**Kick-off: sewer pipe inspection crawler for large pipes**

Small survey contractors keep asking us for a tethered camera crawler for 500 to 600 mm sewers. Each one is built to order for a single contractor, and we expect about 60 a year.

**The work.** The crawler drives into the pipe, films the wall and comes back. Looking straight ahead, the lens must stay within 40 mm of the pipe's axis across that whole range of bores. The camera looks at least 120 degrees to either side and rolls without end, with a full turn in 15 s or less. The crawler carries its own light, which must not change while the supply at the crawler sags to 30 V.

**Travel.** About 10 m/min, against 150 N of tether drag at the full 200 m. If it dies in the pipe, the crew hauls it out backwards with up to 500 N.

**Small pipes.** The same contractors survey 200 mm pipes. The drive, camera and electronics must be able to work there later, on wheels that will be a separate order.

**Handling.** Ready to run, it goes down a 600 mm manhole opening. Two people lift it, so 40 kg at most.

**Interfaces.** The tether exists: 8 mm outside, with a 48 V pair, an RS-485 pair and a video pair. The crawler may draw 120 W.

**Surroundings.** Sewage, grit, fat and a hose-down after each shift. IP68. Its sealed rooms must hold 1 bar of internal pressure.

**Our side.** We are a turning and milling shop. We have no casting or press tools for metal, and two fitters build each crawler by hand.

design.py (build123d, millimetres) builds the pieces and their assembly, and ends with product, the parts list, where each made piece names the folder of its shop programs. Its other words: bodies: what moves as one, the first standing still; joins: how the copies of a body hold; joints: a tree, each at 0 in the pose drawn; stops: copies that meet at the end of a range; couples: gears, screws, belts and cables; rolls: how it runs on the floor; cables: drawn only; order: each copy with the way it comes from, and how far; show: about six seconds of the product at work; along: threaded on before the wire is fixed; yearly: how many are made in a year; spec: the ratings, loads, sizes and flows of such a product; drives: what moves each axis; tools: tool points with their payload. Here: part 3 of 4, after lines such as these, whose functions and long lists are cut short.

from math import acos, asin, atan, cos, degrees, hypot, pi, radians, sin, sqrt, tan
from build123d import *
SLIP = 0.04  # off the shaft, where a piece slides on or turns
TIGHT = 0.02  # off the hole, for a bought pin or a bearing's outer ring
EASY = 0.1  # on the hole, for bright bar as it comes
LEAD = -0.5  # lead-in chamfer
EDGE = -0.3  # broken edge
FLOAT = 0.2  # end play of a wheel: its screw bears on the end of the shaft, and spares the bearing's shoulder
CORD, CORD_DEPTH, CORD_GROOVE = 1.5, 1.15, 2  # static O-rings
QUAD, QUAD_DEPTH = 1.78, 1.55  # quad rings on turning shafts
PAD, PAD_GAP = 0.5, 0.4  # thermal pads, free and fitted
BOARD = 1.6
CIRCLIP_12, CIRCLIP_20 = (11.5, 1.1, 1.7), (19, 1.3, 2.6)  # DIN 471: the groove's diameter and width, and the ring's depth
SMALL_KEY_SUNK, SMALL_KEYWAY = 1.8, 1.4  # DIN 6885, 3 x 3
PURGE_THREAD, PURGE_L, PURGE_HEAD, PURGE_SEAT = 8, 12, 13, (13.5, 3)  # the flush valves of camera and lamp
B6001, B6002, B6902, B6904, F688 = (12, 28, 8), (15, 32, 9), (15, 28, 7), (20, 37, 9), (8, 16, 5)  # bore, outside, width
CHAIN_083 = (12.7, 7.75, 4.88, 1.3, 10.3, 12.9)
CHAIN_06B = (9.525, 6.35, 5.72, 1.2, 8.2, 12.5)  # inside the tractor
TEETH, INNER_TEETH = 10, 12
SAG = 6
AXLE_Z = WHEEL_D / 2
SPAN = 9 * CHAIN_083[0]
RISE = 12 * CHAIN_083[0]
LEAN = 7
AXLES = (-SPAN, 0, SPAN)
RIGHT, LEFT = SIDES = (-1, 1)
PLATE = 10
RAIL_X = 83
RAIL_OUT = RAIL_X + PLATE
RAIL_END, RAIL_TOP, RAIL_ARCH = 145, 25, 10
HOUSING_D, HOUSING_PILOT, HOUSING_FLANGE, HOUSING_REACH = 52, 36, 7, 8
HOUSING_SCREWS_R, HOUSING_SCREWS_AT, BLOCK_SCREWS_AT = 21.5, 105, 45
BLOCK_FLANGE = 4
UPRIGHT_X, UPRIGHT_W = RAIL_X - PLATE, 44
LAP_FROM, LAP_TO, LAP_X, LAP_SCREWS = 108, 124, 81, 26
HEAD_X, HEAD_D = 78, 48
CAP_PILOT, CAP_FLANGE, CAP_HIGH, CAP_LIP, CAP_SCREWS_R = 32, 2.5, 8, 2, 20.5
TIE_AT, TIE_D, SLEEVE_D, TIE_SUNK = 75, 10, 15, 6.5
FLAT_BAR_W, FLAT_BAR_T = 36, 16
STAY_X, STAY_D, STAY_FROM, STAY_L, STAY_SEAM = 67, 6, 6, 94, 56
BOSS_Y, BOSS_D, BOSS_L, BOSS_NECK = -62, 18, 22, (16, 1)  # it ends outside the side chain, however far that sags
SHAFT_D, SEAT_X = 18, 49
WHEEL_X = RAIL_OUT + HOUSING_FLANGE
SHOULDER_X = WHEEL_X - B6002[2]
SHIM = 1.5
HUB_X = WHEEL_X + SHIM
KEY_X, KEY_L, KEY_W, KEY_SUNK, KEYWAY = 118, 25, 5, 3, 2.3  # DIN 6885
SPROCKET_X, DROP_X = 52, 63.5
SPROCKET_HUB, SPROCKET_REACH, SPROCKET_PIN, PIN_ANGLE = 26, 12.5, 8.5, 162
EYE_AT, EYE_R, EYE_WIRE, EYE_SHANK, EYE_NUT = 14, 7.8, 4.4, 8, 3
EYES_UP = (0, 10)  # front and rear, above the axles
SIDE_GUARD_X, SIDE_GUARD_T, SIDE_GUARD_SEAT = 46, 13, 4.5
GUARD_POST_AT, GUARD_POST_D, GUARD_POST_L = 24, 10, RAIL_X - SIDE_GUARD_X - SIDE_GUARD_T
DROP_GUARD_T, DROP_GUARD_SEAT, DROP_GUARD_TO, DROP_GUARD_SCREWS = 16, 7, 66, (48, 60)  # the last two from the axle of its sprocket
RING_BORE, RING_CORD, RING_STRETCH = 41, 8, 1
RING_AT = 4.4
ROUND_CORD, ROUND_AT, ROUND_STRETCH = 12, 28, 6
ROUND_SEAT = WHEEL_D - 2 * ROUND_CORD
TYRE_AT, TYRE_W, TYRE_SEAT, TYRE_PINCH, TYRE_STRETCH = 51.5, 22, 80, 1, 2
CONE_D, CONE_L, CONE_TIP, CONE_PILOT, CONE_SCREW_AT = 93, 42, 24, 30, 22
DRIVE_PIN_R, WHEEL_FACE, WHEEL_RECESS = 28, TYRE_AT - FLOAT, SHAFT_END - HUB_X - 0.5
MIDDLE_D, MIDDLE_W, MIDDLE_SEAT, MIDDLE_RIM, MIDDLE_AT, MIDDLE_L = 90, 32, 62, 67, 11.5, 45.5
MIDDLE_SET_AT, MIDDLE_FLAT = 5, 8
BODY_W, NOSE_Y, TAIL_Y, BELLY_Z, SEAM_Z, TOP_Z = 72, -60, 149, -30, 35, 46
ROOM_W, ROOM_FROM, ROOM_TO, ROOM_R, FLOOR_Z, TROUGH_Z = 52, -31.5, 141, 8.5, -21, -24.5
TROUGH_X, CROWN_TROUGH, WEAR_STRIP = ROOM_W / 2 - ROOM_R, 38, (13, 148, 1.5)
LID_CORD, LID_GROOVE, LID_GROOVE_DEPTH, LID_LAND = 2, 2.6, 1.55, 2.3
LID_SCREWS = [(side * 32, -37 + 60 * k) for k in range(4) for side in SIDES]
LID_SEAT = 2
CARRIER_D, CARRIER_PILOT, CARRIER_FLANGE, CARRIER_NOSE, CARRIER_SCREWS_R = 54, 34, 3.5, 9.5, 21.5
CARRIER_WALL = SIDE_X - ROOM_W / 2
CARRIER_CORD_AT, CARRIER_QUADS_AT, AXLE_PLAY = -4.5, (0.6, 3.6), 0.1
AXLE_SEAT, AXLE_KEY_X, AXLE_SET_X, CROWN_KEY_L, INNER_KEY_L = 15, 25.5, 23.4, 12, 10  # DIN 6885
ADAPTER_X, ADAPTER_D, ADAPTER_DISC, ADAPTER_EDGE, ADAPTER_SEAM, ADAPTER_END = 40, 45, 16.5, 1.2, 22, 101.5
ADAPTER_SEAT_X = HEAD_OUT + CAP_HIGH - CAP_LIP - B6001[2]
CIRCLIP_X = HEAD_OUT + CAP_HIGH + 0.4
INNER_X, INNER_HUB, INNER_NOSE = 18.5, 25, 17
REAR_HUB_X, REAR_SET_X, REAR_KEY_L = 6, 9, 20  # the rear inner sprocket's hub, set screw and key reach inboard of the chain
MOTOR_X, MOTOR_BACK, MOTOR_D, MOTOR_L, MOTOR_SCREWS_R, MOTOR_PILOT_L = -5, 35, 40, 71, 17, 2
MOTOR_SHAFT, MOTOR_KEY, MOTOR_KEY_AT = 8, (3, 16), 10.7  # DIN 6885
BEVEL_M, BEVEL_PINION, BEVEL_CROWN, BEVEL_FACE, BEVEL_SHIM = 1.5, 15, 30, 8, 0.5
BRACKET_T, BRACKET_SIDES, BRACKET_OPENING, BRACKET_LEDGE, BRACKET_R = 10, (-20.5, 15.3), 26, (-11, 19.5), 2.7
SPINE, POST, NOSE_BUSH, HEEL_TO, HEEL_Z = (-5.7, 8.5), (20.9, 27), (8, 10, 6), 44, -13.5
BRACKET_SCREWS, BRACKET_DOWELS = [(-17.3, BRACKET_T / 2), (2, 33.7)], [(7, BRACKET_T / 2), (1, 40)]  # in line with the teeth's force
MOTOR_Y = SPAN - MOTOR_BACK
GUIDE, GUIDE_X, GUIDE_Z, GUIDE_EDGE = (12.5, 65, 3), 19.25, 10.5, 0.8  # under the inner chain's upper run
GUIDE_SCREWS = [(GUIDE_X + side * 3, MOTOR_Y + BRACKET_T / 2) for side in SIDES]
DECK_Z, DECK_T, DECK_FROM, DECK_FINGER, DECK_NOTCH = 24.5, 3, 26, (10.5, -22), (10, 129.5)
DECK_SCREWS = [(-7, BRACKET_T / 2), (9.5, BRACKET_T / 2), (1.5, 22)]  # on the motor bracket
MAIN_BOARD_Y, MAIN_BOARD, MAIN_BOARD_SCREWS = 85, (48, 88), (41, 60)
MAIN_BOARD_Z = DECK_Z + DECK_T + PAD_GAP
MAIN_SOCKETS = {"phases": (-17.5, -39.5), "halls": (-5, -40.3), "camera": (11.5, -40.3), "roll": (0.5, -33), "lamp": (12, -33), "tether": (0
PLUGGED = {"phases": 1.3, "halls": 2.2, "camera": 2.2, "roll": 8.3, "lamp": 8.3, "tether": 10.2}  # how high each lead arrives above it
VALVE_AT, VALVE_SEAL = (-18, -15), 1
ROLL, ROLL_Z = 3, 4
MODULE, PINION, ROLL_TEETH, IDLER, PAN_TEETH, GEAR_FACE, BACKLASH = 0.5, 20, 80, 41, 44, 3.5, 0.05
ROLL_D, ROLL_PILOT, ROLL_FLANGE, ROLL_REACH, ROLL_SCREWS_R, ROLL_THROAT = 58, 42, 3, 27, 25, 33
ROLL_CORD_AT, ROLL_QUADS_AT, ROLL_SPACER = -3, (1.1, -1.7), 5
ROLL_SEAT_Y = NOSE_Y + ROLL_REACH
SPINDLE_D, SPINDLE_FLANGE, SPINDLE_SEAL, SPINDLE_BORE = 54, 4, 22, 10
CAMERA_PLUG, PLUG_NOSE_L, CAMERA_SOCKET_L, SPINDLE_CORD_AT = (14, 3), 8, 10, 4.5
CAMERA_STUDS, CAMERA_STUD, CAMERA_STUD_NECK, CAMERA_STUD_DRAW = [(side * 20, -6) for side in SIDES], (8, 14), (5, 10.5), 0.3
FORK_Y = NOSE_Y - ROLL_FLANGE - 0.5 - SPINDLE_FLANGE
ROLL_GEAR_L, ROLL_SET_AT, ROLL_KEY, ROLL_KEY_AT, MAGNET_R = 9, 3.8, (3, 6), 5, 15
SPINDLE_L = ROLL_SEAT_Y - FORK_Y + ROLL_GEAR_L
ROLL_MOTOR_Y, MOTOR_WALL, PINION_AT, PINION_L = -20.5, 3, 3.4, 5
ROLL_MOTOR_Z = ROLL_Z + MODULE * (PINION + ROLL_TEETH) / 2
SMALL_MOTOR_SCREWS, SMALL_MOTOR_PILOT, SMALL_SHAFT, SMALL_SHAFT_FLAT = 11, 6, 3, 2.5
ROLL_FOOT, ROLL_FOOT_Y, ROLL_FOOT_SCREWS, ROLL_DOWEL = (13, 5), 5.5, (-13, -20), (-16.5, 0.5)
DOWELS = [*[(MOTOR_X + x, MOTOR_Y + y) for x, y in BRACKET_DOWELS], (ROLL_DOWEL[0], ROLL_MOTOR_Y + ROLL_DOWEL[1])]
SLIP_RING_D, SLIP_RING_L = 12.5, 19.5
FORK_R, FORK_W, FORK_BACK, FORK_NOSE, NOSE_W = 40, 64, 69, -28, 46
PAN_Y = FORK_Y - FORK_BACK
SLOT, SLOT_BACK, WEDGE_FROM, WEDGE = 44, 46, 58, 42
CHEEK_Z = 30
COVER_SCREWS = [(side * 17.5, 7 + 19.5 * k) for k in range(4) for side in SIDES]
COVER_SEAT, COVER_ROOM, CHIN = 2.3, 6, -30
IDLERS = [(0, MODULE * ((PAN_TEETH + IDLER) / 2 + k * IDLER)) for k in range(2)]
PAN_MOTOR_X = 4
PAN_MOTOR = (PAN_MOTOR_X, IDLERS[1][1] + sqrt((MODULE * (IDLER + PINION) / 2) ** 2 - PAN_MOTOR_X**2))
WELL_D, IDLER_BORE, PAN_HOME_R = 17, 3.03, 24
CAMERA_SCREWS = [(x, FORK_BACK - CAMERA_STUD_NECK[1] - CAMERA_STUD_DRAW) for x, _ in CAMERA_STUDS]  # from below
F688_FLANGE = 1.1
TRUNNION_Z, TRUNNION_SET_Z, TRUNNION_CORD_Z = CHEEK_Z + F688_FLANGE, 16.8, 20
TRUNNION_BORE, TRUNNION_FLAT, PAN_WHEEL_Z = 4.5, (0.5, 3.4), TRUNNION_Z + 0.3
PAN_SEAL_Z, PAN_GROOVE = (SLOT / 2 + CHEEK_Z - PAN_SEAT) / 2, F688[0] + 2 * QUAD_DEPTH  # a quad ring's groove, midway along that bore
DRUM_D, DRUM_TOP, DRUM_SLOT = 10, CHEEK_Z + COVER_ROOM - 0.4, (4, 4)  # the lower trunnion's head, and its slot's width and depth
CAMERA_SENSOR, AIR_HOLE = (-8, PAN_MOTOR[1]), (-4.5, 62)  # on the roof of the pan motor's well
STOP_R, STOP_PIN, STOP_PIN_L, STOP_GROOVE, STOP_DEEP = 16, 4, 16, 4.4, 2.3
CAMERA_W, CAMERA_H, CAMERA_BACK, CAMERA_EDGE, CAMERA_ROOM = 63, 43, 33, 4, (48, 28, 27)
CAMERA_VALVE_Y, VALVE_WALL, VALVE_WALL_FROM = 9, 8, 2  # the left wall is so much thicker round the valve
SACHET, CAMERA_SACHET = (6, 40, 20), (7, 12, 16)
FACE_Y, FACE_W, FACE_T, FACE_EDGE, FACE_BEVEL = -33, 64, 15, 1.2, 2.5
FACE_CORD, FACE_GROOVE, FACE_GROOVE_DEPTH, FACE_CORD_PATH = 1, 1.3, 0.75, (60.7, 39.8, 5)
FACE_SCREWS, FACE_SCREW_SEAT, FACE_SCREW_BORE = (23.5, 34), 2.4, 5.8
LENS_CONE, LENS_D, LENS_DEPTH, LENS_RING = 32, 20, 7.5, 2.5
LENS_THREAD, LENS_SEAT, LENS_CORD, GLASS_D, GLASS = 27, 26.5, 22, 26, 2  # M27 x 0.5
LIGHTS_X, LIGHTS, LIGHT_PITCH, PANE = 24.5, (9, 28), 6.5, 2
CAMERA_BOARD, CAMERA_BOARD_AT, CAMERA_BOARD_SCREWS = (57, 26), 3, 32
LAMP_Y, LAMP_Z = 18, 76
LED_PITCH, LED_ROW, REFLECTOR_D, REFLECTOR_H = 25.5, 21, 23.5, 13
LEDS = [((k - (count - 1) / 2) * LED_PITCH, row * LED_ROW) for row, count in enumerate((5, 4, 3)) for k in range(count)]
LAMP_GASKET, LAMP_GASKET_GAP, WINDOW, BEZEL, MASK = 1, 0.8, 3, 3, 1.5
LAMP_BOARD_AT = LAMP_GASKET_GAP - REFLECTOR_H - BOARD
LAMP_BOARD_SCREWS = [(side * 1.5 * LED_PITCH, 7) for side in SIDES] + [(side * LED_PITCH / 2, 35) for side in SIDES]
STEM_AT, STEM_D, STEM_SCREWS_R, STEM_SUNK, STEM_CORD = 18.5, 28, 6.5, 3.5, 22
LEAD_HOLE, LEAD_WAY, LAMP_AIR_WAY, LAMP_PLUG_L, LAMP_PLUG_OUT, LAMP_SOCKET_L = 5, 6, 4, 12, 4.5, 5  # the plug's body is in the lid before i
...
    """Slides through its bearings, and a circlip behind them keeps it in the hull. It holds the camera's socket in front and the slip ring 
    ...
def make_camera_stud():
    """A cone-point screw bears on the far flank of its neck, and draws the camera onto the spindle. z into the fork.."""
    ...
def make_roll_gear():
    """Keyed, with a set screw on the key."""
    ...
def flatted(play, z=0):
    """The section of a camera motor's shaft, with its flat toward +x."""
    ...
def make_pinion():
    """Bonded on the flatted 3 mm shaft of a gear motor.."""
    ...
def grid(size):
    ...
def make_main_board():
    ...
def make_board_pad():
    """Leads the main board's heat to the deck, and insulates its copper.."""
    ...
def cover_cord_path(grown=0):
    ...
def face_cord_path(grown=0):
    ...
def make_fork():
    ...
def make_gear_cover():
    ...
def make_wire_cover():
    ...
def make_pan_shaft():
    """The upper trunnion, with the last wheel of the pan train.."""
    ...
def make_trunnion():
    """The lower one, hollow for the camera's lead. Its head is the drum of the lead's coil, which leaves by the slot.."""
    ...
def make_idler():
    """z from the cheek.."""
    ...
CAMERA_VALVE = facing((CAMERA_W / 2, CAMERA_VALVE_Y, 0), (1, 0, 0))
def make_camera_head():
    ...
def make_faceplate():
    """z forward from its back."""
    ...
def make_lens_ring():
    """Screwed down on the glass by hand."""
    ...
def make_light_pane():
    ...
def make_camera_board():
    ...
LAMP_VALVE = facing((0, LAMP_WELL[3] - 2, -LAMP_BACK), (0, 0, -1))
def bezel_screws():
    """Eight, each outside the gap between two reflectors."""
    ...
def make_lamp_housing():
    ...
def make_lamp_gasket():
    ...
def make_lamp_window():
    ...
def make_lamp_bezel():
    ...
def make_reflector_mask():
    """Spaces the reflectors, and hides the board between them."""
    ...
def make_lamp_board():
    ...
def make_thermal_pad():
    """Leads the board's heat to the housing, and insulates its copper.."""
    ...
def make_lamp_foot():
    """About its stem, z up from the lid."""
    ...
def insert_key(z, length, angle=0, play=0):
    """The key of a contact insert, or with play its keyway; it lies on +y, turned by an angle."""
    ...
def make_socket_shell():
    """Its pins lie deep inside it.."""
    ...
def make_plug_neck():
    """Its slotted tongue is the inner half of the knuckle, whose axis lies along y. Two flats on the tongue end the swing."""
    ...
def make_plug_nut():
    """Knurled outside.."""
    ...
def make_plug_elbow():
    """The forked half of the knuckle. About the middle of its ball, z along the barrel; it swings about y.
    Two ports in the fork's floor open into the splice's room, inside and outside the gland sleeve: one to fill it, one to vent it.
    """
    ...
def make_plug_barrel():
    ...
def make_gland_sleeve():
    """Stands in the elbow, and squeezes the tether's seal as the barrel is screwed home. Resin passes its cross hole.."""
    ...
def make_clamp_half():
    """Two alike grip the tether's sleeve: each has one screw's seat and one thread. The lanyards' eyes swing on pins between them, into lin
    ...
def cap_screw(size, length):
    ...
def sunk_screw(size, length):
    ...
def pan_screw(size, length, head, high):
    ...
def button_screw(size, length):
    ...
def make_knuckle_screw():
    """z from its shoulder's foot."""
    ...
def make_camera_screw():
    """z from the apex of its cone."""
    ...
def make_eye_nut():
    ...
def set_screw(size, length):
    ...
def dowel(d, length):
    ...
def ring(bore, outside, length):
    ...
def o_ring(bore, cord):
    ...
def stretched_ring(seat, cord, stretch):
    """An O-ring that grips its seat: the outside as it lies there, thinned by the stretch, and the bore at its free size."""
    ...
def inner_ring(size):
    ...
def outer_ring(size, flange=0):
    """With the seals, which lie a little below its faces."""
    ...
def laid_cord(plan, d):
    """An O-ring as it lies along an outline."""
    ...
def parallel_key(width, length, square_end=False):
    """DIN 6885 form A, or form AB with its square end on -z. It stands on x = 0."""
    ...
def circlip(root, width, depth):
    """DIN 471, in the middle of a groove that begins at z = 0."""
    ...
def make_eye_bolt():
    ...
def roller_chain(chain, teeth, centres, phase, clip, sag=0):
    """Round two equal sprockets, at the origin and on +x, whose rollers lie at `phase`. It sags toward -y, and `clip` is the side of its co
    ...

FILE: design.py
def bevel_gear(teeth, mate, *back):
    """Straight teeth, z from the apex of the pitch cone. `back` is its section from the heel to the bore."""
    cone = atan(teeth / mate)
    slant = BEVEL_M * hypot(teeth, mate) / 2
    along, up = Vector(sin(cone), 0, cos(cone)), Vector(cos(cone), 0, -sin(cone))
    virtual = BEVEL_M * teeth / 2 / cos(cone)
    heel = Plane(along * slant - up * virtual, x_dir=up, z_dir=along) * tooth(BEVEL_M, 2 * virtual / BEVEL_M, 0.12, virtual - 2 * BEVEL_M).face()
    toe = 1 - BEVEL_FACE / slant
    root = along * slant - up * 1.2 * BEVEL_M
    one = Solid.make_loft([heel.outer_wire(), heel.transform_geometry(Matrix([[toe, 0, 0, 0], [0, toe, 0, 0], [0, 0, toe, 0]])).outer_wire()], True)
    at = lambda p, factor: (2 * p.X * factor, p.Z * factor)
    with BuildPart() as gear:
        revolve(half_section((back[-1][0], root.Z * toe * 0.99), at(root, toe * 0.99), at(root, 1.01), *back))
        with PolarLocations(0, teeth):
            add(one)
    return gear.part


def make_crown_wheel():
    back = ROOM_W / 2 + MOTOR_X
    blank = bevel_gear(BEVEL_CROWN, BEVEL_PINION, (42, 15), (INNER_HUB, 15), (INNER_HUB, back - 0.4, EDGE), (INNER_NOSE, back - 0.4), (INNER_NOSE, back), (AXLE_SEAT, back, EDGE))
    with BuildPart() as wheel:
        add(blank)
        keyway(AXLE_SEAT, KEY_W, KEYWAY, back)
        with Locations(facing((INNER_HUB / 2, 0, AXLE_SET_X + MOTOR_X), (1, 0, 0))):
            drill(3, 5)
    return wheel.part


def make_bevel_pinion():
    """Its hub is the seat of its own bearing; a shim at the shoulder sets the mesh."""
    back = MOTOR_BACK - MOTOR_PILOT_L
    shoulder, hub = back - B6902[2] - BEVEL_SHIM, B6902[0] + TIGHT / 2  # m5
    blank = bevel_gear(BEVEL_PINION, BEVEL_CROWN, (19, 24), (19, shoulder), (hub, shoulder), (hub, back, EDGE), (MOTOR_SHAFT + TIGHT, back, EDGE))
    with BuildPart() as pinion:
        add(blank)
        keyway(MOTOR_SHAFT, MOTOR_KEY[0], SMALL_KEYWAY, back)
    return pinion.part


def make_drive_motor():
    """z along the shaft from the gearbox's face. Its pilot bears on the outer ring of the pinion's bearing."""
    pilot = B6902[1] - TIGHT
    with BuildPart() as motor:
        revolve(half_section((0, -MOTOR_L), (MOTOR_D, -MOTOR_L, -1), (MOTOR_D, 0, LEAD), (pilot, 0), (pilot, MOTOR_PILOT_L, EDGE), (24.5, MOTOR_PILOT_L), (24.5, 1), (MOTOR_SHAFT + EASY, 1),
                             (MOTOR_SHAFT + EASY, -12), (0, -12)))
        with PolarLocations(MOTOR_SCREWS_R, 4, 45):
            drill(3, 7)
    return motor.part


def make_drive_shaft():
    with BuildPart() as shaft:
        revolve(half_section((0, -11.9), (MOTOR_SHAFT, -11.9), (MOTOR_SHAFT, POST[1], LEAD), (0, POST[1])))
        with BuildSketch(Plane.YZ.offset(MOTOR_SHAFT / 2 - SMALL_KEY_SUNK)):
            with Locations((0, MOTOR_KEY_AT)):
                SlotOverall(MOTOR_KEY[1], MOTOR_KEY[0], rotation=90)
        extrude(amount=MOTOR_KEY[0], mode=Mode.SUBTRACT)
    return shaft.part


def make_motor_bed():
    """Gap filler that leads the motor's heat into the body's floor and wall. In the tractor's measures.."""
    with BuildPart() as bed:
        with BuildSketch(Plane.XZ.offset(2 - MOTOR_Y)):
            Polygon((-ROOM_W / 2, FLOOR_Z), (MOTOR_X + 12, FLOOR_Z), (MOTOR_X + 12, -4), (-ROOM_W / 2, -4), align=None)
            with Locations((MOTOR_X, 0)):
                Circle(MOTOR_D / 2, mode=Mode.SUBTRACT)
        extrude(amount=MOTOR_L - 4)
    return bed.part


def make_wear_strip():
    with BuildPart() as strip:
        Box(*WEAR_STRIP, align=(Align.CENTER, Align.CENTER, Align.MIN))
    return strip.part


def make_small_motor():
    with BuildPart() as motor:
        revolve(half_section((0, -44), (16, -44, LEAD), (16, 0, EDGE), (SMALL_MOTOR_PILOT - SLIP, 0), (SMALL_MOTOR_PILOT - SLIP, 1.5, EDGE), (3.1, 1.5), (3.1, -6), (0, -6)))
        with GridLocations(SMALL_MOTOR_SCREWS, 0, 2, 1):
            drill(2, 4)
    return motor.part


def make_small_shaft():
    with BuildPart() as shaft:
        revolve(half_section((0, -5.9), (SMALL_SHAFT, -5.9), (SMALL_SHAFT, PINION_AT), (0, PINION_AT)))
        extrude(flatted(0, PINION_AT), PINION_L)
    return shaft.part


def make_slip_ring():
    """The capsule, which turns with the spindle."""
    with BuildPart() as capsule:
        revolve(half_section((0, -SLIP_RING_L), (SLIP_RING_D - 0.1, -SLIP_RING_L, EDGE), (SLIP_RING_D - 0.1, 0), (5, 0), (5, -8), (0, -8)))
    return capsule.part


def make_camera_module():
    """z forward from the back of its board."""
    with BuildPart() as module:
        revolve(half_section((0, -24), (16, -24), (16, 0), (LENS_D - 1.5, 0), (LENS_D - 1.5, BOARD + 3, EDGE), (12, BOARD + 3), (10, BOARD + 2), (0, BOARD + 2)))
        with Locations((0, 0, -1.5)):
            Box(CAMERA_BOARD_SCREWS + 5, 6, 1.5, align=(Align.CENTER, Align.CENTER, Align.MIN))
        with Locations((0, 0, -33)):
            Box(26, 24, 20)
        with GridLocations(CAMERA_BOARD_SCREWS, 0, 2, 1):
            drill(2.2, 1.5)
    return module.part


def make_reflector():
    rim = REFLECTOR_D
    with BuildPart() as reflector:
        with BuildSketch(Plane.XZ):
            with BuildLine():
                ThreePointArc((3.5, 0), (8, 5.5), (rim / 2 - 1.2, REFLECTOR_H))
                Polyline((rim / 2 - 1.2, REFLECTOR_H), (rim / 2, REFLECTOR_H), (rim / 2, REFLECTOR_H - 0.8), (rim / 2 - 1.1, REFLECTOR_H - 0.8), (rim / 2 - 1.1, 10))
                ThreePointArc((rim / 2 - 1.1, 10), (8.6, 4.6), (5, 0))
                Line((5, 0), (3.5, 0))
            make_face()
        revolve()
    return reflector.part


def make_test_valve():
    with BuildPart() as valve:
        revolve(half_section((0, -7), (6, -7, -0.7), (6, 0), (7, 0), (7, 10, -1), (0, 10)))
        with BuildSketch():
            RegularPolygon(5, 6, major_radius=False)
        extrude(amount=4)
    return valve.part


def make_purge_valve():
    """With its slotted cap."""
    high = PURGE_SEAT[1] - VALVE_SEAL
    with BuildPart() as valve:
        revolve(half_section((0, -PURGE_L), (PURGE_THREAD, -PURGE_L, -0.8), (PURGE_THREAD, 0), (PURGE_HEAD, 0), (PURGE_HEAD, high, EDGE), (0, high)))
        with Locations((0, 0, high)):
            Box(PURGE_HEAD + 1, 1.2, high, mode=Mode.SUBTRACT)
    return valve.part


def make_camera_sensor():
    with BuildPart() as sensor:
        Box(6, 6, 3, align=(Align.CENTER, Align.CENTER, Align.MAX))
    return sensor.part


def desiccant(size):
    with BuildPart() as sachet:
        Box(*size)
        fillet(sachet.edges(), 1.5)
    return sachet.part


def contacts(pins, count, radius, d, length):
    """Pins that stand on z = 0, or the sockets that take them."""
    with PolarLocations(radius, count, 90):
        Cylinder(d / 2, length, align=(Align.CENTER, Align.CENTER, Align.MIN)) if pins else drill(d + 0.05, length + 0.5)


def make_insert(pins):
    """One half of the tether's contact pair."""
    with BuildPart() as insert:
        revolve(half_section((0, -INSERT_L), (INSERT_D - 0.05, -INSERT_L, EDGE), (INSERT_D - 0.05, 0), (0, 0)))
        insert_key(0, -INSERT_KEY[2])
        contacts(pins, 8, 3.8, 1, 4)
    return insert.part


def make_camera_plug():
    """z from the tip of its nose toward the socket."""
    (d, length), nose = CAMERA_PLUG, SLIP_RING_D - EASY
    with BuildPart() as plug:
        revolve(half_section((0, -PLUG_NOSE_L - length), (d - 0.05, -PLUG_NOSE_L - length), (d - 0.05, -PLUG_NOSE_L), (nose, -PLUG_NOSE_L), (nose, 0, LEAD), (0, 0)))
        groove(SLIP_RING_D - 2 * CORD_DEPTH, SLIP_RING_D, SPINDLE_CORD_AT - PLUG_NOSE_L)
        contacts(True, 12, 4, 0.7, 3)
    return plug.part


def contact_insert(pins, count, d, length):
    """A small sealed insert, with its mating face on z = 0."""
    with BuildPart() as insert:
        revolve(half_section((0, -length), (d - 0.05, -length), (d - 0.05, 0, EDGE), (0, 0)))
        contacts(pins, count, 4 if count > 3 else 1.3, 0.7, 3)
    return insert.part


def make_tether_seal():
    free = GLAND_L + GLAND_SQUEEZE
    with BuildPart() as seal:
        revolve(half_section((TETHER_D, -free), (GLAND_D, -free), (GLAND_D, 0), (GLAND_NOSE, 0), (GLAND_NOSE, GLAND_AT), (TETHER_D, GLAND_AT)))
    return seal.part


def make_potting():
    """In the elbow's measures. It seals the splice of tether and pigtail, and anchors the tether's braid."""
    floor, spigot = ELBOW_L - ELBOW_DEEP, ELBOW_L - SPIGOT_L
    seal, sleeve, level = floor + GLAND_SLEEVE_L, make_gland_sleeve(), KNUCKLE_FLOOR + 0.5
    with BuildPart() as resin:
        revolve(half_section((0, floor), (BARREL_THREAD - SLIP, floor), (BARREL_THREAD - SLIP, spigot), (SPLICE_D - SLIP, spigot), (SPLICE_D - SLIP, seal), (0, seal)))
        with BuildSketch(Plane.XY.offset(level)):
            Circle((PIGTAIL_D + 0.2 - SLIP) / 2)
            with PolarLocations(PORT_R, 2):
                Circle((PORT_D - SLIP) / 2)
        extrude(amount=floor - level)
        with Locations((0, 0, floor)):
            add(sleeve, mode=Mode.SUBTRACT)
    return resin.part

def make_swage_eye():
    """Its eye lies about y, its shank along z."""
    across, thickness = SWAGE_EYE
    with BuildPart() as eye:
        with BuildSketch(Plane.XZ):
            Circle(across / 2)
            Rectangle(SWAGE_D - 1.2, across, align=(Align.CENTER, Align.MIN))
            Circle((SWAGE_PIN[0] + SWAGE_PLAY) / 2, mode=Mode.SUBTRACT)
        extrude(amount=thickness / 2, both=True)
        revolve(half_section((0, across / 2 - 1.2), (SWAGE_D, across / 2 - 1.2, LEAD), (SWAGE_D, SWAGE_L, -0.8), (0, SWAGE_L)))
    return eye.part


def make_lanyard_hook():
    """Its eye lies about z, its rod along x."""
    with BuildPart() as hook:  # the spring gate is left out
        with BuildSketch(Plane.XZ):
            with Locations((HOOK_R, 0)):
                Circle(HOOK_WIRE / 2)
        revolve(revolution_arc=265)
        with Locations((HOOK_R - 1, 0, 0)):
            Cylinder(2.4, HOOK_L - HOOK_R, rotation=(0, 90, 0), align=(Align.CENTER, Align.CENTER, Align.MIN))
    return hook.part


# ================================================================ where things lie

def outboard(side, x, y=0, z=0, angle=90):
    """On an axle across the robot, z pointing outboard; its x lies `angle` up from the way back."""
    return facing((side * x, y, z), (side, 0, 0), (0, *polar(1, angle)))


def inboard(side, x, y=0, z=0, angle=90):
    return facing((side * x, y, z), (-side, 0, 0), (0, *polar(1, angle)))


def up_the_upright(length, foot):
    return foot - length * sin(radians(LEAN)), AXLE_Z + length * cos(radians(LEAN))


def around(radius, count, start=0, z=0):
    return [Pos(*polar(radius, start + k * 360 / count), z) for k in range(count)]


def meshing(phase, teeth, toward, other):
    """Where a tooth of the other wheel lies, given one of this wheel and the way from this one to the other."""
    return toward + 180 + (toward - phase) * teeth / other + 180 / other


OVER, ABOUT = Rot(X=180), Rot(Y=180)
UP = 90 + LEAN
FEET = (0, SPAN)
MAIN = (-SPAN, SPAN)
TRACTOR = Pos(0, *up_the_upright(RISE, 0))
CAMERA = TRACTOR * Pos(0, PAN_Y, ROLL_Z) * Rot(Y=-ROLL)
CHEEKS = [CAMERA, CAMERA * ABOUT]
FACE = CAMERA * facing((0, FACE_Y + FACE_T, 0), (0, -1, 0), (1, 0, 0))
SPINDLE = CAMERA * facing((0, FORK_BACK, 0), (0, 1, 0), (-1, 0, 0))
ROLL_GEAR = SPINDLE * Pos(Z=ROLL_SEAT_Y - FORK_Y) * Rot(Z=90)
ROLL_BEARINGS = [TRACTOR * NOSE * Pos(Z=z - ROLL_REACH) for z in (0, B6904[2] + ROLL_SPACER)]
VALVE = TRACTOR * facing((VALVE_AT[0], TAIL_Y, VALVE_AT[1]), (0, 1, 0))
ROLL_MOTOR = TRACTOR * facing((0, ROLL_MOTOR_Y, ROLL_MOTOR_Z), (0, -1, 0), (1, 0, 0))
PAN_DRIVE = CAMERA * Pos(*PAN_MOTOR, CHEEK_Z - MOTOR_WALL) * Rot(Z=90)
DRIVE = TRACTOR * facing((MOTOR_X, MOTOR_Y, 0), (0, 1, 0), (0, 0, 1))
DRIVE_SHAFT = DRIVE * Rot(Z=90 / BEVEL_PINION)
BRACKET = TRACTOR * Pos(MOTOR_X, MOTOR_Y)
APEX = (MOTOR_X, SPAN, 0)
LAMP = TRACTOR * facing((0, LAMP_Y, LAMP_Z), (0, -1, 0), (1, 0, 0))
FOOT = TRACTOR * Pos(0, STEM_Y, TOP_Z)
PURGE_SEATS = [at * Pos(Z=-PURGE_SEAT[1]) for at in (CAMERA * CAMERA_VALVE, LAMP * LAMP_VALVE)]
ON_DECK = TRACTOR * Pos(0, MAIN_BOARD_Y, MAIN_BOARD_Z)
SOCKET = TRACTOR * TAIL
PLUG = SOCKET * Rot(Z=KNUCKLE_TURN)
KNUCKLE = PLUG * Pos(Z=KNUCKLE_AT)
ELBOW = KNUCKLE * Rot(Y=PLUG_BEND)
CLAMP = facing(CLAMP_AT, CLAMP_WAY, Vector(CLAMP_WAY).cross(Vector(0, 1, 0)))
CLAMP_HALVES = [CLAMP, CLAMP * Rot(Z=180)]
SWAGES = [half * Pos(SWAGE_R, 0, SWAGE_Z) for half in CLAMP_HALVES]
HUBS = [TRACTOR * outboard(side, 0, y) for y in FEET for side in SIDES]
CARRIERS = [TRACTOR * flank for flank in FLANKS]
HEADS = [outboard(side, HEAD_X, *up_the_upright(RISE, foot), UP) for foot in FEET for side in SIDES]
HOUSINGS = [outboard(side, RAIL_OUT, y, AXLE_Z, HOUSING_SCREWS_AT) for y in AXLES for side in SIDES]
BLOCKS = [inboard(side, RAIL_X, -SPAN, AXLE_Z, BLOCK_SCREWS_AT) for side in SIDES]
WHEELS = [outboard(side, HUB_X, y, AXLE_Z, PIN_ANGLE) for y in MAIN for side in SIDES]
MIDDLES = [outboard(side, HUB_X, 0, AXLE_Z, PIN_ANGLE) for side in SIDES]
SPROCKETS = [outboard(side, SPROCKET_X, y, AXLE_Z, PIN_ANGLE) for side, y in ((RIGHT, -SPAN), (RIGHT, 0), (LEFT, 0), (LEFT, SPAN))] + [inboard(RIGHT, DROP_X, SPAN, AXLE_Z, PIN_ANGLE)]
TOP_SPROCKET = TRACTOR * outboard(RIGHT, DROP_X, SPAN)
TIE = Vector(0, *up_the_upright(TIE_AT, 0))
STAY_WAY = (Vector(0, BOSS_Y, AXLE_Z) - TIE).normalized()
STAY_ANGLE = 180 + degrees(atan(STAY_WAY.Z / STAY_WAY.Y))
BOSSES = [inboard(side, RAIL_X, BOSS_Y, AXLE_Z, STAY_ANGLE + 90 + 90 * -side) for side in SIDES]
SIDE_GUARDS = [outboard(side, SIDE_GUARD_X, side * SPAN / 2, AXLE_Z, 90 - 90 * side) for side in SIDES]
DROP_GUARDS = [inboard(RIGHT, UPRIGHT_X, SPAN, AXLE_Z, UP), inboard(RIGHT, UPRIGHT_X, *up_the_upright(RISE, SPAN), UP + 180)]
EYES = [facing((side * (RAIL_X + PLATE / 2), end * RAIL_END, AXLE_Z + up), (0, end, 0), (0, 0, 1)) for end, up in zip(SIDES, EYES_UP) for side in SIDES]
HOOK_WAYS = [Vector(-side * HOOK_WAY[0], *HOOK_WAY[1:]).normalized() for side in SIDES]
HOOKS = [Plane((eye * Pos(Z=EYE_AT + EYE_R)).position + way * (HOOK_R - (HOOK_WIRE + EYE_WIRE) / 2 - 0.4), x_dir=way, z_dir=way.cross(Vector(0, 0, side)).cross(way)).location
         for eye, way, side in zip(EYES[2:], HOOK_WAYS, SIDES)]
IDLER_PHASES = [meshing(0, PAN_TEETH, 90, IDLER)]
IDLER_PHASES.append(meshing(IDLER_PHASES[0], IDLER, 90, IDLER))
PAN_PINION_PHASE = meshing(IDLER_PHASES[1], IDLER, 90 - degrees(asin(PAN_MOTOR_X / (MODULE * (IDLER + PINION) / 2))), PINION)
ROLL_PINION_PHASE = meshing(ROLL, ROLL_TEETH, 90, PINION)
PINIONS = [ROLL_MOTOR * Rot(Z=ROLL_PINION_PHASE), PAN_DRIVE * Rot(Z=PAN_PINION_PHASE - 90)]
THROUGH = lambda length: Pos(X=-length / 2) * Rot(Y=90)  # a pin across an axle

if __name__ == "__main__":
    rail, housing, block, bush, head, cap = make_rail(), make_bearing_housing(), make_bearing_block(), make_pivot_bush(), make_upright_head(), make_upright_cap()
    front_upright, rear_upright, tie_rod, cross_sleeve, stay_sleeve = make_front_upright(), make_rear_upright(), make_tie_rod(), make_cross_sleeve(), make_stay_sleeve()
    stay, boss, chain_wheel, key, eye_bolt = make_stay(), make_stay_boss(), make_sprocket(), parallel_key(KEY_W, KEY_L), make_eye_bolt()
    wheel_body, wheel_cone, knobbly_tyre, middle_hub, middle_tyre = make_wheel_body(), make_wheel_cone(), make_knobbly_tyre(), make_middle_hub(), make_middle_tyre()
    carrier, axle, adapter, hub_ring = make_seal_carrier(), make_tractor_axle(), make_hub_adapter(), stretched_ring(RING_BORE, RING_CORD, RING_STRETCH)
    small_motor, small_shaft, pinion, idler, camera_stud = make_small_motor(), make_small_shaft(), make_pinion(), make_idler(), make_camera_stud()
    pane, reflector, clamp_half, swage_eye, hook = make_light_pane(), make_reflector(), make_clamp_half(), make_swage_eye(), make_lanyard_hook()
    side_chain = roller_chain(CHAIN_083, TEETH, SPAN, PIN_ANGLE, LEFT, SAG)
    assembly = Compound(children=[
        *[outboard(LEFT, x, 0, AXLE_Z, 0) * rail for x in (-RAIL_OUT, RAIL_X)],  # Rail
        *[at * housing for at in HOUSINGS],  # Bearing housing
        *[at * screw * cap_screw(3, 12) for at in HOUSINGS for screw in around(HOUSING_SCREWS_R, 3, z=HOUSING_FLANGE - 3)],  # Housing screw
        *[at * Pos(Z=SHOULDER_X - RAIL_OUT) * outer_ring(B6002) for at in HOUSINGS],  # Shaft bearing outer
        *[at * Pos(Z=SHOULDER_X - RAIL_OUT) * inner_ring(B6002) for at in HOUSINGS],  # Shaft bearing inner
        *[at * block for at in BLOCKS],  # Bearing block
        *[at * screw * sunk_screw(3, 12) for at in BLOCKS for screw in around(HOUSING_SCREWS_R, 3, z=BLOCK_FLANGE)],  # Block screw
        *[outboard(side, UPRIGHT_X, 0, AXLE_Z, UP) * front_upright for side in SIDES],  # Front upright
        *[outboard(side, UPRIGHT_X, SPAN, AXLE_Z, UP) * rear_upright for side in SIDES],  # Rear upright
        *[outboard(side, UPRIGHT_X, foot, AXLE_Z) * bush for foot in FEET for side in SIDES],  # Pivot bush
        *[at * head for at in HEADS],  # Upright head
        *[at * Pos((LAP_FROM + LAP_TO) / 2 - RISE, side * LAP_SCREWS / 2, PLATE) * cap_screw(6, 14) for at in HEADS for side in SIDES],  # Lap screw
        *[at * Pos(Z=PLATE) * cap for at in HEADS],  # Upright cap
        *[at * screw * cap_screw(3, 10) for at in HEADS for screw in around(CAP_SCREWS_R, 3, 60, PLATE + CAP_FLANGE)],  # Cap screw
        *[at * Pos(Z=ADAPTER_SEAT_X) * outer_ring(B6001) for at in HUBS],  # Hub bearing outer
        *[at * Pos(Z=ADAPTER_SEAT_X) * inner_ring(B6001) for at in HUBS],  # Hub bearing inner
        *[outboard(LEFT, 0, *up_the_upright(TIE_AT, foot)) * tie_rod for foot in FEET],  # Tie rod
        outboard(LEFT, 0, *up_the_upright(TIE_AT, SPAN / 2), 0) * make_flat_bar(),  # Flat bar-1
        *[outboard(side, FLAT_BAR_W / 2, TIE.Y, TIE.Z, STAY_ANGLE) * stay_sleeve for side in SIDES],  # Stay sleeve
        *[outboard(side, FLAT_BAR_W / 2, *up_the_upright(TIE_AT, SPAN)) * cross_sleeve for side in SIDES],  # Cross sleeve
        *[outboard(side, RAIL_X, TIE.Y, TIE.Z) * cap_screw(6, 20) for side in SIDES],  # Front tie screw
        *[outboard(side, RAIL_X - TIE_SUNK, *up_the_upright(TIE_AT, SPAN)) * cap_screw(6, 16) for side in SIDES],  # Rear tie screw
        *[facing(TIE + Vector(side * STAY_X, 0, 0) + STAY_WAY * STAY_FROM, STAY_WAY) * stay for side in SIDES],  # Stay
        *[at * boss for at in BOSSES],  # Stay boss
        *[outboard(side, RAIL_OUT, BOSS_Y, AXLE_Z) * cap_screw(5, 16) for side in SIDES],  # Boss screw
        *[at * facing((0, STAY_D / 2 + 6, RAIL_X - STAY_X), (0, 1, 0)) * set_screw(5, 6) for at in BOSSES],  # Stay set screw
        *[at * make_side_guard() for at in SIDE_GUARDS],  # Side guard
        *[at * Pos(end * GUARD_POST_AT, 0, SIDE_GUARD_T) * make_guard_post() for at in SIDE_GUARDS for end in SIDES],  # Guard post
        *[at * Pos(end * GUARD_POST_AT, 0, RAIL_OUT - SIDE_GUARD_X) * cap_screw(4, 16) for at in SIDE_GUARDS for end in SIDES],  # Post screw
        *[at * facing((end * GUARD_POST_AT, 0, SIDE_GUARD_SEAT), (0, 0, -1)) * cap_screw(4, 16) for at in SIDE_GUARDS for end in SIDES],  # Side guard screw
        *[at * make_drop_guard() for at in DROP_GUARDS],  # Drop guard
        *[at * Pos(up, 0, DROP_GUARD_T - DROP_GUARD_SEAT) * cap_screw(4, 16) for at in DROP_GUARDS for up in DROP_GUARD_SCREWS],  # Drop guard screw
        *[at * eye_bolt for at in EYES],  # Eye bolt
        *[at * make_eye_nut() for at in EYES],  # Eye nut
        outboard(LEFT, 0, -SPAN, AXLE_Z, PIN_ANGLE) * make_front_shaft(),  # Front shaft-1
        outboard(LEFT, 0, SPAN, AXLE_Z, PIN_ANGLE) * make_rear_shaft(),  # Rear shaft-1
        outboard(LEFT, 0, 0, AXLE_Z, PIN_ANGLE) * make_middle_shaft(),  # Middle shaft-1
        *[at * chain_wheel for at in (*SPROCKETS, TOP_SPROCKET)],  # Sprocket
        *[at * Pos(Z=SPROCKET_PIN) * THROUGH(SPROCKET_HUB) * dowel(4, SPROCKET_HUB) for at in SPROCKETS],  # Sprocket pin
        *[TOP_SPROCKET * Pos(side * SHAFT_D / 2, 0, SPROCKET_PIN) * THROUGH(8) * dowel(4, 8) for side in SIDES],  # Top sprocket pin
        *[outboard(LEFT, side * SPROCKET_X, y, AXLE_Z, 0) * side_chain for side, y in ((RIGHT, -SPAN), (LEFT, 0))],  # Side chain
        outboard(LEFT, -DROP_X, SPAN, AXLE_Z, UP) * roller_chain(CHAIN_083, TEETH, RISE, PIN_ANGLE - UP, RIGHT),  # Drop chain-1
        *[at * Pos(Z=WHEEL_X - RAIL_OUT) * ring(B6002[0], 21, SHIM) for at in HOUSINGS],  # Wheel shim
        *[at * Pos(B6002[0] / 2 - KEY_SUNK, 0, KEY_X - HUB_X) * key for at in WHEELS],  # Key
        *[at * wheel_body for at in WHEELS],  # Wheel body
        *[at * Pos(Z=RING_AT) * hub_ring for at in WHEELS],  # Wheel ring
        *[at * Pos(Z=ROUND_AT) * stretched_ring(ROUND_SEAT, ROUND_CORD, ROUND_STRETCH) for at in WHEELS],  # Round tyre
        *[at * Pos(DRIVE_PIN_R, 0, WHEEL_FACE - 8) * dowel(6, 16) for at in WHEELS],  # Drive pin
        *[at * Pos(Z=TYRE_AT) * wheel_cone for at in WHEELS],  # Wheel cone
        *[outboard(side, HUB_X + TYRE_AT + (TYRE_W - TYRE_PINCH - FLOAT) / 2, y, AXLE_Z) * knobbly_tyre for y in MAIN for side in SIDES],  # Knobbly tyre
        *[at * Pos(Z=TYRE_AT + CONE_SCREW_AT) * cap_screw(8, 40) for at in WHEELS],  # Wheel screw
        *[at * middle_hub for at in MIDDLES],  # Middle hub
        *[at * Pos(Z=MIDDLE_AT + MIDDLE_W / 2) * middle_tyre for at in MIDDLES],  # Middle tyre
        *[at * Pos(Z=MIDDLE_L) * sunk_screw(6, 20) for at in MIDDLES],  # Middle screw
        *[at * facing((B6002[0] / 2 - 1 + 8, 0, MIDDLE_SET_AT), (1, 0, 0)) * set_screw(5, 8) for at in MIDDLES],  # Middle set screw

        TRACTOR * make_body(),  # Body-1
        TRACTOR * make_lid(),  # Lid-1
        TRACTOR * Pos(Z=SEAM_Z - LID_GROOVE_DEPTH / 2) * laid_cord(lid_cord_path(), LID_CORD),  # Lid cord-1
        *[TRACTOR * Pos(x, y, SEAM_Z + LID_SEAT) * cap_screw(3, 8) for x, y in LID_SCREWS],  # Lid screw
        *[at * carrier for at in CARRIERS],  # Seal carrier
        *[at * screw * sunk_screw(3, 8) for at in CARRIERS for screw in around(CARRIER_SCREWS_R, 3, z=CARRIER_FLANGE)],  # Carrier screw
        *[at * Pos(Z=CARRIER_CORD_AT) * o_ring(31.5, CORD) for at in CARRIERS],  # Carrier cord
        *[at * Pos(Z=z) * o_ring(11.8, QUAD) for at in CARRIERS for z in CARRIER_QUADS_AT],  # Axle seal
        *[at * Pos(Z=-CARRIER_WALL) * outer_ring(B6001) for at in CARRIERS],  # Axle bearing outer
        *[at * Pos(Z=-CARRIER_WALL) * inner_ring(B6001) for at in CARRIERS],  # Axle bearing inner
        *[at * axle for at in HUBS[1::2]],  # Tractor axle
        HUBS[1] * Pos(Z=INNER_X) * make_inner_sprocket(),  # Inner sprocket-1
        HUBS[1] * Pos(AXLE_SEAT / 2 - KEY_SUNK, 0, AXLE_KEY_X - INNER_KEY_L / 2) * parallel_key(KEY_W, INNER_KEY_L, True),  # Sprocket key-1
        HUBS[3] * Pos(Z=INNER_X) * make_rear_inner_sprocket(),  # Rear inner sprocket-1
        HUBS[3] * Pos(AXLE_SEAT / 2 - KEY_SUNK, 0, AXLE_KEY_X - REAR_KEY_L / 2) * parallel_key(KEY_W, REAR_KEY_L, True),  # Rear sprocket key-1
        TRACTOR * facing(APEX, (-1, 0, 0), (0, 0, 1)) * make_crown_wheel(),  # Crown wheel-1
        HUBS[2] * Pos(AXLE_SEAT / 2 - KEY_SUNK, 0, AXLE_KEY_X - CROWN_KEY_L / 2) * parallel_key(KEY_W, CROWN_KEY_L, True),  # Crown key-1
        *[at * facing((INNER_HUB / 2, 0, x), (1, 0, 0)) * set_screw(3, 3) for at, x in zip(HUBS[1:], (AXLE_SET_X, AXLE_SET_X, REAR_SET_X))],  # Key set screw
        TRACTOR * outboard(LEFT, INNER_X, angle=0) * roller_chain(CHAIN_06B, INNER_TEETH, SPAN, 90, None),  # Inner chain-1
        TRACTOR * Pos(INNER_X, SPAN / 2 - 3, TROUGH_Z) * make_wear_strip(),  # Wear strip-1
        TRACTOR * Pos(Z=GUIDE_Z) * make_chain_guide(),  # Chain guide-1
        *[TRACTOR * Pos(*at, GUIDE_Z + GUIDE[2]) * sunk_screw(2, 8) for at in GUIDE_SCREWS],  # Guide screw
        *[at * Pos(Z=ADAPTER_X) * adapter for at in HUBS],  # Hub adapter
        *[at * Pos(Z=ADAPTER_X + RING_AT) * hub_ring for at in HUBS],  # Hub ring
        *[at * Pos(Z=ADAPTER_END) * cap_screw(6, 50) for at in HUBS],  # Hub screw
        *[at * Pos(Z=CIRCLIP_X) * circlip(*CIRCLIP_12) for at in HUBS],  # Circlip
        BRACKET * make_motor_bracket(),  # Motor bracket-1
        DRIVE * make_drive_motor(),  # Drive motor-1
        DRIVE_SHAFT * make_drive_shaft(),  # Drive motor shaft-1
        DRIVE_SHAFT * Pos(MOTOR_SHAFT / 2 - SMALL_KEY_SUNK, 0, MOTOR_KEY_AT) * parallel_key(*MOTOR_KEY),  # Motor key-1
        *[DRIVE * screw * button_screw(3, 16) for screw in around(MOTOR_SCREWS_R, 4, 45, BRACKET_T)],  # Motor screw
        TRACTOR * make_motor_bed(),  # Motor bed-1
        DRIVE_SHAFT * Pos(Z=MOTOR_BACK) * OVER * make_bevel_pinion(),  # Bevel pinion-1
        DRIVE * Pos(Z=MOTOR_PILOT_L) * outer_ring(B6902),  # Pinion bearing outer-1
        DRIVE * Pos(Z=MOTOR_PILOT_L) * inner_ring(B6902),  # Pinion bearing inner-1
        DRIVE * Pos(Z=MOTOR_PILOT_L + B6902[2]) * ring(B6902[0], 21, BEVEL_SHIM),  # Pinion shim-1
        DRIVE * Pos(Z=POST[0]) * ring(NOSE_BUSH[0] + SLIP, *NOSE_BUSH[1:]),  # Pinion bush-1
        BRACKET * Pos(*BRACKET_SCREWS[0], BRACKET_LEDGE[1]) * cap_screw(4, 45),  # Motor wall screw-1
        BRACKET * Pos(*BRACKET_SCREWS[1], HEEL_Z) * cap_screw(4, 12),  # Motor foot screw-1
        *[TRACTOR * Pos(x, y, FLOOR_Z - 5) * dowel(3, 10) for x, y in DOWELS],  # Bracket dowel
        TRACTOR * Pos(0, ROLL_MOTOR_Y) * make_roll_bracket(),  # Roll bracket-1
        *[TRACTOR * Pos(x, ROLL_MOTOR_Y + ROLL_FOOT_Y, FLOOR_Z + ROLL_FOOT[1]) * cap_screw(3, 10) for x in ROLL_FOOT_SCREWS],  # Roll foot screw
        *[at * small_motor for at in (ROLL_MOTOR, PAN_DRIVE)],  # Camera motor
        *[at * small_shaft for at in PINIONS],  # Camera motor shaft
        *[at * Pos(side * SMALL_MOTOR_SCREWS / 2, 0, MOTOR_WALL) * sunk_screw(2, 6) for at in (ROLL_MOTOR, PAN_DRIVE) for side in SIDES],  # Camera motor screw
        *[at * Pos(Z=PINION_AT) * pinion for at in PINIONS],  # Pinion
        *[at * dowel(4.95, 8) for at in (TRACTOR * facing((0, ROLL_MOTOR_Y - MOTOR_WALL, ROLL_Z - MAGNET_R), (0, 1, 0)), CHEEKS[1] * Pos(0, PAN_HOME_R, SLOT / 2 + 1))],  # Home switch
        TRACTOR * NOSE * make_roll_housing(),  # Roll housing-1
        *[TRACTOR * NOSE * screw * sunk_screw(3, 8) for screw in around(ROLL_SCREWS_R, 4, 45, ROLL_FLANGE)],  # Roll housing screw
        TRACTOR * NOSE * Pos(Z=ROLL_CORD_AT) * o_ring(39.5, CORD),  # Roll housing cord-1
        *[TRACTOR * NOSE * Pos(Z=z) * o_ring(21.95, QUAD) for z in ROLL_QUADS_AT],  # Roll seal
        *[at * outer_ring(B6904) for at in ROLL_BEARINGS],  # Roll bearing outer
        *[at * inner_ring(B6904) for at in ROLL_BEARINGS],  # Roll bearing inner
        ROLL_BEARINGS[0] * Pos(Z=B6904[2]) * make_roll_spacer(),  # Roll spacer-1
        TRACTOR * Pos(Z=DECK_Z) * make_deck(),  # Deck-1
        *[BRACKET * Pos(*at, DECK_Z + DECK_T) * sunk_screw(3, 8) for at in DECK_SCREWS],  # Deck screw
        ON_DECK * Pos(Z=-(PAD + PAD_GAP) / 2) * make_board_pad(),  # Board pad-1
        ON_DECK * make_main_board(),  # Main board-1
        *[ON_DECK * Pos(*at, BOARD) * cap_screw(3, 5) for at in grid(MAIN_BOARD_SCREWS)],  # Main board screw
        VALVE * ring(6.7, 11, VALVE_SEAL),  # Valve seal-1
        VALVE * Pos(Z=VALVE_SEAL) * make_test_valve(),  # Test valve-1
        TRACTOR * Pos(3 - ROOM_W / 2, -2, 24) * desiccant(SACHET),  # Desiccant-1

        SPINDLE * make_roll_spindle(),  # Roll spindle-1
        ROLL_BEARINGS[0] * Pos(Z=B6904[2]) * make_spindle_spacer(),  # Spindle spacer-1
        *[SPINDLE * Pos(*at) * OVER * camera_stud for at in CAMERA_STUDS],  # Camera stud
        *[SPINDLE * Pos(*at, SPINDLE_FLANGE) * sunk_screw(4, 10) for at in CAMERA_STUDS],  # Spindle screw
        *[CAMERA * facing((*at, CAMERA_STUDS[0][1] - CAMERA_STUD_NECK[0] / 2 - CAMERA_STUD_DRAW), (0, 0, -1)) * make_camera_screw() for at in CAMERA_SCREWS],  # Camera screw
        SPINDLE * Pos(Z=PLUG_NOSE_L) * ABOUT * contact_insert(False, 12, SLIP_RING_D, CAMERA_SOCKET_L),  # Camera socket-1
        SPINDLE * Pos(Z=PLUG_NOSE_L) * make_camera_plug(),  # Camera plug-1
        SPINDLE * Pos(Z=SPINDLE_CORD_AT) * o_ring(10, CORD),  # Spindle cord-1
        SPINDLE * Pos(Z=SPINDLE_L) * make_slip_ring(),  # Slip ring-1
        SPINDLE * Pos(Z=SPINDLE_L - 7.9) * dowel(4.9, 12),  # Slip ring stator-1
        ROLL_GEAR * Rot(Z=180) * circlip(*CIRCLIP_20),  # Spindle circlip-1
        ROLL_GEAR * Pos(B6904[0] / 2 - SMALL_KEY_SUNK, 0, ROLL_KEY_AT) * parallel_key(*ROLL_KEY),  # Roll key-1
        ROLL_GEAR * make_roll_gear(),  # Roll gear-1
        ROLL_GEAR * facing((B6904[0] / 2 - SMALL_KEY_SUNK + ROLL_KEY[0] + 4, 0, ROLL_SET_AT), (1, 0, 0)) * set_screw(3, 4),  # Roll set screw-1
        *[at * dowel(3, 2) for at in (ROLL_GEAR * Pos(-MAGNET_R, 0, ROLL_GEAR_L - 2.1), CAMERA * Pos(0, PAN_HOME_R, 0.1 - CAMERA_H / 2))],  # Home magnet
        CAMERA * make_fork(),  # Fork-1
        CHEEKS[0] * make_gear_cover(),  # Gear cover-1
        CHEEKS[1] * make_wire_cover(),  # Wire cover-1
        *[at * Pos(Z=CHEEK_Z + CORD_DEPTH / 2) * laid_cord(cover_cord_path(), CORD) for at in CHEEKS],  # Cover cord
        *[at * Pos(x, y, CHEEK_Z + COVER_SEAT) * cap_screw(2.5, 6) for at in CHEEKS for x, y in COVER_SCREWS],  # Cover screw
        *[at * Pos(Z=TRUNNION_Z - F688[2]) * outer_ring(F688, F688_FLANGE) for at in CHEEKS],  # Pan bearing outer
        *[at * Pos(Z=TRUNNION_Z - F688[2]) * inner_ring(F688) for at in CHEEKS],  # Pan bearing inner
        *[at * Pos(Z=PAN_SEAL_Z) * o_ring(7.65, QUAD) for at in CHEEKS],  # Pan seal
        *[CAMERA * Pos(*at, CHEEK_Z - 5) * dowel(3, 10) for at in IDLERS],  # Idler pin
        *[CAMERA * Pos(*at, CHEEK_Z) * Rot(Z=phase) * idler for at, phase in zip(IDLERS, IDLER_PHASES)],  # Idler
        CAMERA * Pos(0, STOP_R, -DRUM_TOP) * dowel(STOP_PIN, STOP_PIN_L),  # Stop pin-1
        CAMERA * Pos(*CAMERA_SENSOR, CHEEK_Z - MOTOR_WALL) * make_camera_sensor(),  # Pressure sensor-1
        CHEEKS[0] * make_pan_shaft(),  # Pan shaft-1
        CHEEKS[1] * make_trunnion(),  # Trunnion-1
        *[at * Pos(Z=TRUNNION_CORD_Z) * o_ring(6.5, 1) for at in CHEEKS],  # Trunnion cord
        *[at * facing((0, TRUNNION_FLAT[0] - F688[0] / 2 - 6, TRUNNION_SET_Z), (0, -1, 0)) * set_screw(3, 6) for at in CHEEKS],  # Trunnion set screw
        CAMERA * make_camera_head(),  # Camera head-1
        CAMERA * Pos((CAMERA_ROOM[0] - CAMERA_SACHET[0]) / 2, VALVE_WALL_FROM - CAMERA_SACHET[1] / 2) * desiccant(CAMERA_SACHET),  # Camera desiccant-1
        *[at * ring(PURGE_THREAD + 0.7, PURGE_HEAD, VALVE_SEAL) for at in PURGE_SEATS],  # Purge valve seal
        *[at * Pos(Z=VALVE_SEAL) * make_purge_valve() for at in PURGE_SEATS],  # Purge valve
        FACE * make_faceplate(),  # Faceplate-1
        FACE * Pos(Z=FACE_GROOVE_DEPTH / 2) * laid_cord(face_cord_path(), FACE_CORD),  # Face cord-1

        *[FACE * Pos(*at, FACE_T - FACE_SCREW_SEAT) * pan_screw(2.5, 20, 5, 2.1) for at in grid(FACE_SCREWS)],  # Face screw
        FACE * Pos(Z=FACE_T - LENS_DEPTH - CORD_DEPTH / 2) * o_ring(LENS_CORD, CORD),  # Lens cord-1
        FACE * Pos(Z=FACE_T - LENS_DEPTH) * ring(0, GLASS_D, GLASS),  # Lens glass-1
        FACE * Pos(Z=FACE_T - LENS_DEPTH + GLASS) * make_lens_ring(),  # Lens ring-1
        *[FACE * Pos(side * LIGHTS_X, 0, FACE_T - PANE - 0.2) * pane for side in SIDES],  # Light pane
        FACE * Pos(Z=CAMERA_BOARD_AT - BOARD) * make_camera_board(),  # Camera board-1
        FACE * Pos(Z=CAMERA_BOARD_AT - BOARD) * make_camera_module(),  # Camera module-1
        *[FACE * Pos(side * CAMERA_BOARD_SCREWS / 2, 0, CAMERA_BOARD_AT - BOARD - 1.5) * OVER * cap_screw(2, 8) for side in SIDES],  # Camera board screw

        *[TRACTOR * Pos(x, y, TOP_Z - LAMP_DOWEL_SUNK) * dowel(*LAMP_DOWEL) for x, y in LAMP_DOWELS],  # Foot dowel
        FOOT * make_lamp_foot(),  # Lamp foot-1
        *[FOOT * Pos(Z=z) * o_ring(STEM_CORD, CORD) for z in (CORD_DEPTH / 2, STEM_H - CORD_DEPTH / 2)],  # Stem cord
        *[TRACTOR * Pos(x, y, TOP_Z + FOOT_T) * cap_screw(4, 10) for x, y in FOOT_SCREWS],  # Foot screw
        *[FOOT * screw * OVER * cap_screw(3, 12) for screw in around(STEM_SCREWS_R, 4, 45, STEM_SUNK)],  # Stem screw
        FOOT * Pos(Z=-LAMP_PLUG_OUT) * ABOUT * contact_insert(True, 3, LEAD_HOLE, LAMP_PLUG_L),  # Lamp plug-1
        FOOT * Pos(Z=-LAMP_PLUG_OUT) * contact_insert(False, 3, LEAD_HOLE, LAMP_SOCKET_L),  # Lamp socket-1
        LAMP * make_lamp_housing(),  # Lamp housing-1
        LAMP * Pos(Z=LAMP_BOARD_AT - (PAD + PAD_GAP) / 2) * make_thermal_pad(),  # Thermal pad-1
        LAMP * Pos(Z=LAMP_BOARD_AT) * make_lamp_board(),  # Lamp board-1
        *[LAMP * Pos(*at, LAMP_BOARD_AT + BOARD) * cap_screw(3, 6) for at in LAMP_BOARD_SCREWS],  # Lamp board screw
        *[LAMP * Pos(*at, LAMP_BOARD_AT + BOARD) * reflector for at in LEDS],  # Reflector
        LAMP * Pos(Z=-MASK) * make_reflector_mask(),  # Reflector mask-1
        LAMP * Pos(Z=(LAMP_GASKET_GAP - LAMP_GASKET) / 2) * make_lamp_gasket(),  # Lamp gasket-1
        LAMP * Pos(Z=LAMP_GASKET_GAP) * make_lamp_window(),  # Lamp window-1
        LAMP * Pos(Z=LAMP_GASKET_GAP + WINDOW) * make_lamp_bezel(),  # Lamp bezel-1
        *[LAMP * Pos(*at, LAMP_GASKET_GAP + WINDOW + BEZEL) * sunk_screw(3, 12) for at in bezel_screws()],  # Bezel screw

        SOCKET * make_socket_shell(),  # Socket shell-1
        SOCKET * Pos(Z=SOCKET_CORD_AT) * o_ring(17.5, CORD),  # Socket cord-1
        *[SOCKET * screw * sunk_screw(3, 8) for screw in around(SOCKET_SCREWS_R, 4, 45, SOCKET_FLANGE)],  # Socket screw
        PLUG * Pos(0, PLUG_PIN_R, SOCKET_L - 3) * dowel(2, 8),  # Socket pin-1
        PLUG * Pos(Z=MATE_AT) * make_insert(True),  # Socket insert-1
        PLUG * Pos(Z=MATE_AT) * ABOUT * make_insert(False),  # Plug insert-1
        PLUG * make_plug_neck(),  # Plug neck-1
        PLUG * Pos(Z=MATE_AT + INSERT_L) * ring(0, NECK_BORE - SLIP, NECK_FLOOR - MATE_AT - INSERT_L),  # Neck potting-1
        SOCKET * Pos(Z=PLUG_CORD_AT) * o_ring(15.5, CORD),  # Plug cord-1
        SOCKET * Pos(Z=NUT_AT) * make_plug_nut(),  # Plug nut-1
        ELBOW * make_plug_elbow(),  # Plug elbow-1
        *[KNUCKLE * facing((0, side * TONGUE / 2, 0), (0, side, 0)) * make_knuckle_screw() for side in SIDES],  # Knuckle screw
        ELBOW * Pos(Z=ELBOW_L) * make_plug_barrel(),  # Plug barrel-1
        ELBOW * Pos(Z=ELBOW_L - 1.4) * o_ring(19.5, CORD),  # Barrel cord-1
        ELBOW * Pos(Z=ELBOW_L + BARREL_L - GLAND_AT) * make_tether_seal(),  # Tether seal-1
        ELBOW * Pos(Z=ELBOW_L - ELBOW_DEEP) * make_gland_sleeve(),  # Gland sleeve-1
        ELBOW * make_potting(),  # Potting-1
        *[at * clamp_half for at in CLAMP_HALVES],  # Clamp half
        CLAMP * Pos(Z=2 - CLAMP_SLEEVE_L / 2) * ring(TETHER_D, CLAMP_BORE + 1, CLAMP_SLEEVE_L),  # Clamp sleeve-1
        *[at * facing((CLAMP_SCREW_X, CLAMP_SEAT, 0), (0, 1, 0)) * cap_screw(5, 16) for at in CLAMP_HALVES],  # Clamp screw
        *[at * Rot(Z=90) * THROUGH(SWAGE_PIN[1]) * dowel(*SWAGE_PIN) for at in SWAGES],  # Swage pin
        *[at * swage_eye for at in SWAGES],  # Swage eye
        *[at * hook for at in HOOKS],  # Lanyard hook
    ])


# ================================================================ product

def n(name, *numbers):
    """Copies of a piece, by their numbers."""
    return [f"{name}-{k}" for k in numbers or (1,)]


def row(name, count, group=1):
    """The group-th `count` copies of a piece."""
    return n(name, *range((group - 1) * count + 1, group * count + 1))


def each(names, *numbers):
    return [copy for name in names.split(", ") for copy in n(name, *numbers)]


def xyz(v):
    return [round(c, 3) + 0 for c in Vector(v)]


def spot(frame, *point):
    return xyz((frame * Pos(*point)).position)


def way(frame, *direction):
    return xyz(Vector(spot(frame, *(Vector(direction or (0, 0, 1)) * 1000))) / 1000 - frame.position / 1000)


def put(copies, origin=None, travel=40):
    return {"put": copies, "from": list(origin), "travel": travel} if origin else {"put": copies}


def lead(copies, *moves):
    return {"put": copies, "path": [list(m) for m in moves]}


def group(name, *steps):
    return {"group": name, "steps": list(steps)}


def in_place(copy, how):
    return {"put": [copy], "in_place": how}


def wound(chain):
    return in_place(chain, "wound")  # laid on open, and closed with its last link


def made(material, finish, *names, **more):
    return {name: {"folder": name.lower().replace(" ", "_"), "material": material, "finish": finish, **more} for name in names}


def bought(what, *names, **more):
    return {name: {"bought": what, **more} for name in names}


def thread(male, d, pitch, start, end):
    return {"male": male, "d": d, "pitch": pitch, "from": xyz(start), "to": xyz(end)}


def cable(d, finish, body, frame, *points):
    """Through points in a frame, each with the way that it runs there."""
    return {"d": d, "finish": finish, "through": [[body, spot(frame, *at), way(frame, *Vector(along).normalized())] for at, along in points]}


def spliced(first, second):
    """One cable that passes from one body to the next."""
    return {**first, "through": first["through"] + second["through"]}


def coil(radii, angles, z, steps=22):
    """The points of a flat spiral about z, each with the way that it runs there."""
    between = lambda ends, k: ends[0] + (ends[1] - ends[0]) * k / steps
    return [((*polar(between(radii, k), between(angles, k)), z), (*polar(1, between(angles, k) + 90), 0)) for k in range(steps + 1)]


def socket(name):
    """Where a lead meets its plug on the main board, in the tractor's measures."""
    x, y = MAIN_SOCKETS[name]
    return x, MAIN_BOARD_Y + y, MAIN_BOARD_Z + BOARD + PLUGGED[name]


ALUMINIUM, BRASS, STAINLESS, WELDABLE, NITRILE = "aluminium 6061-T6", "brass C360", "stainless steel 303", "stainless steel 304", "rubber NBR"
GEAR_STEEL = "case-hardening steel 16MnCr5"
STEEL = dict(finish="stainless steel", material="stainless steel 316")
KEY_STEEL = dict(finish="steel", material="steel C45")
RUBBER = dict(finish="black rubber", material=NITRILE)
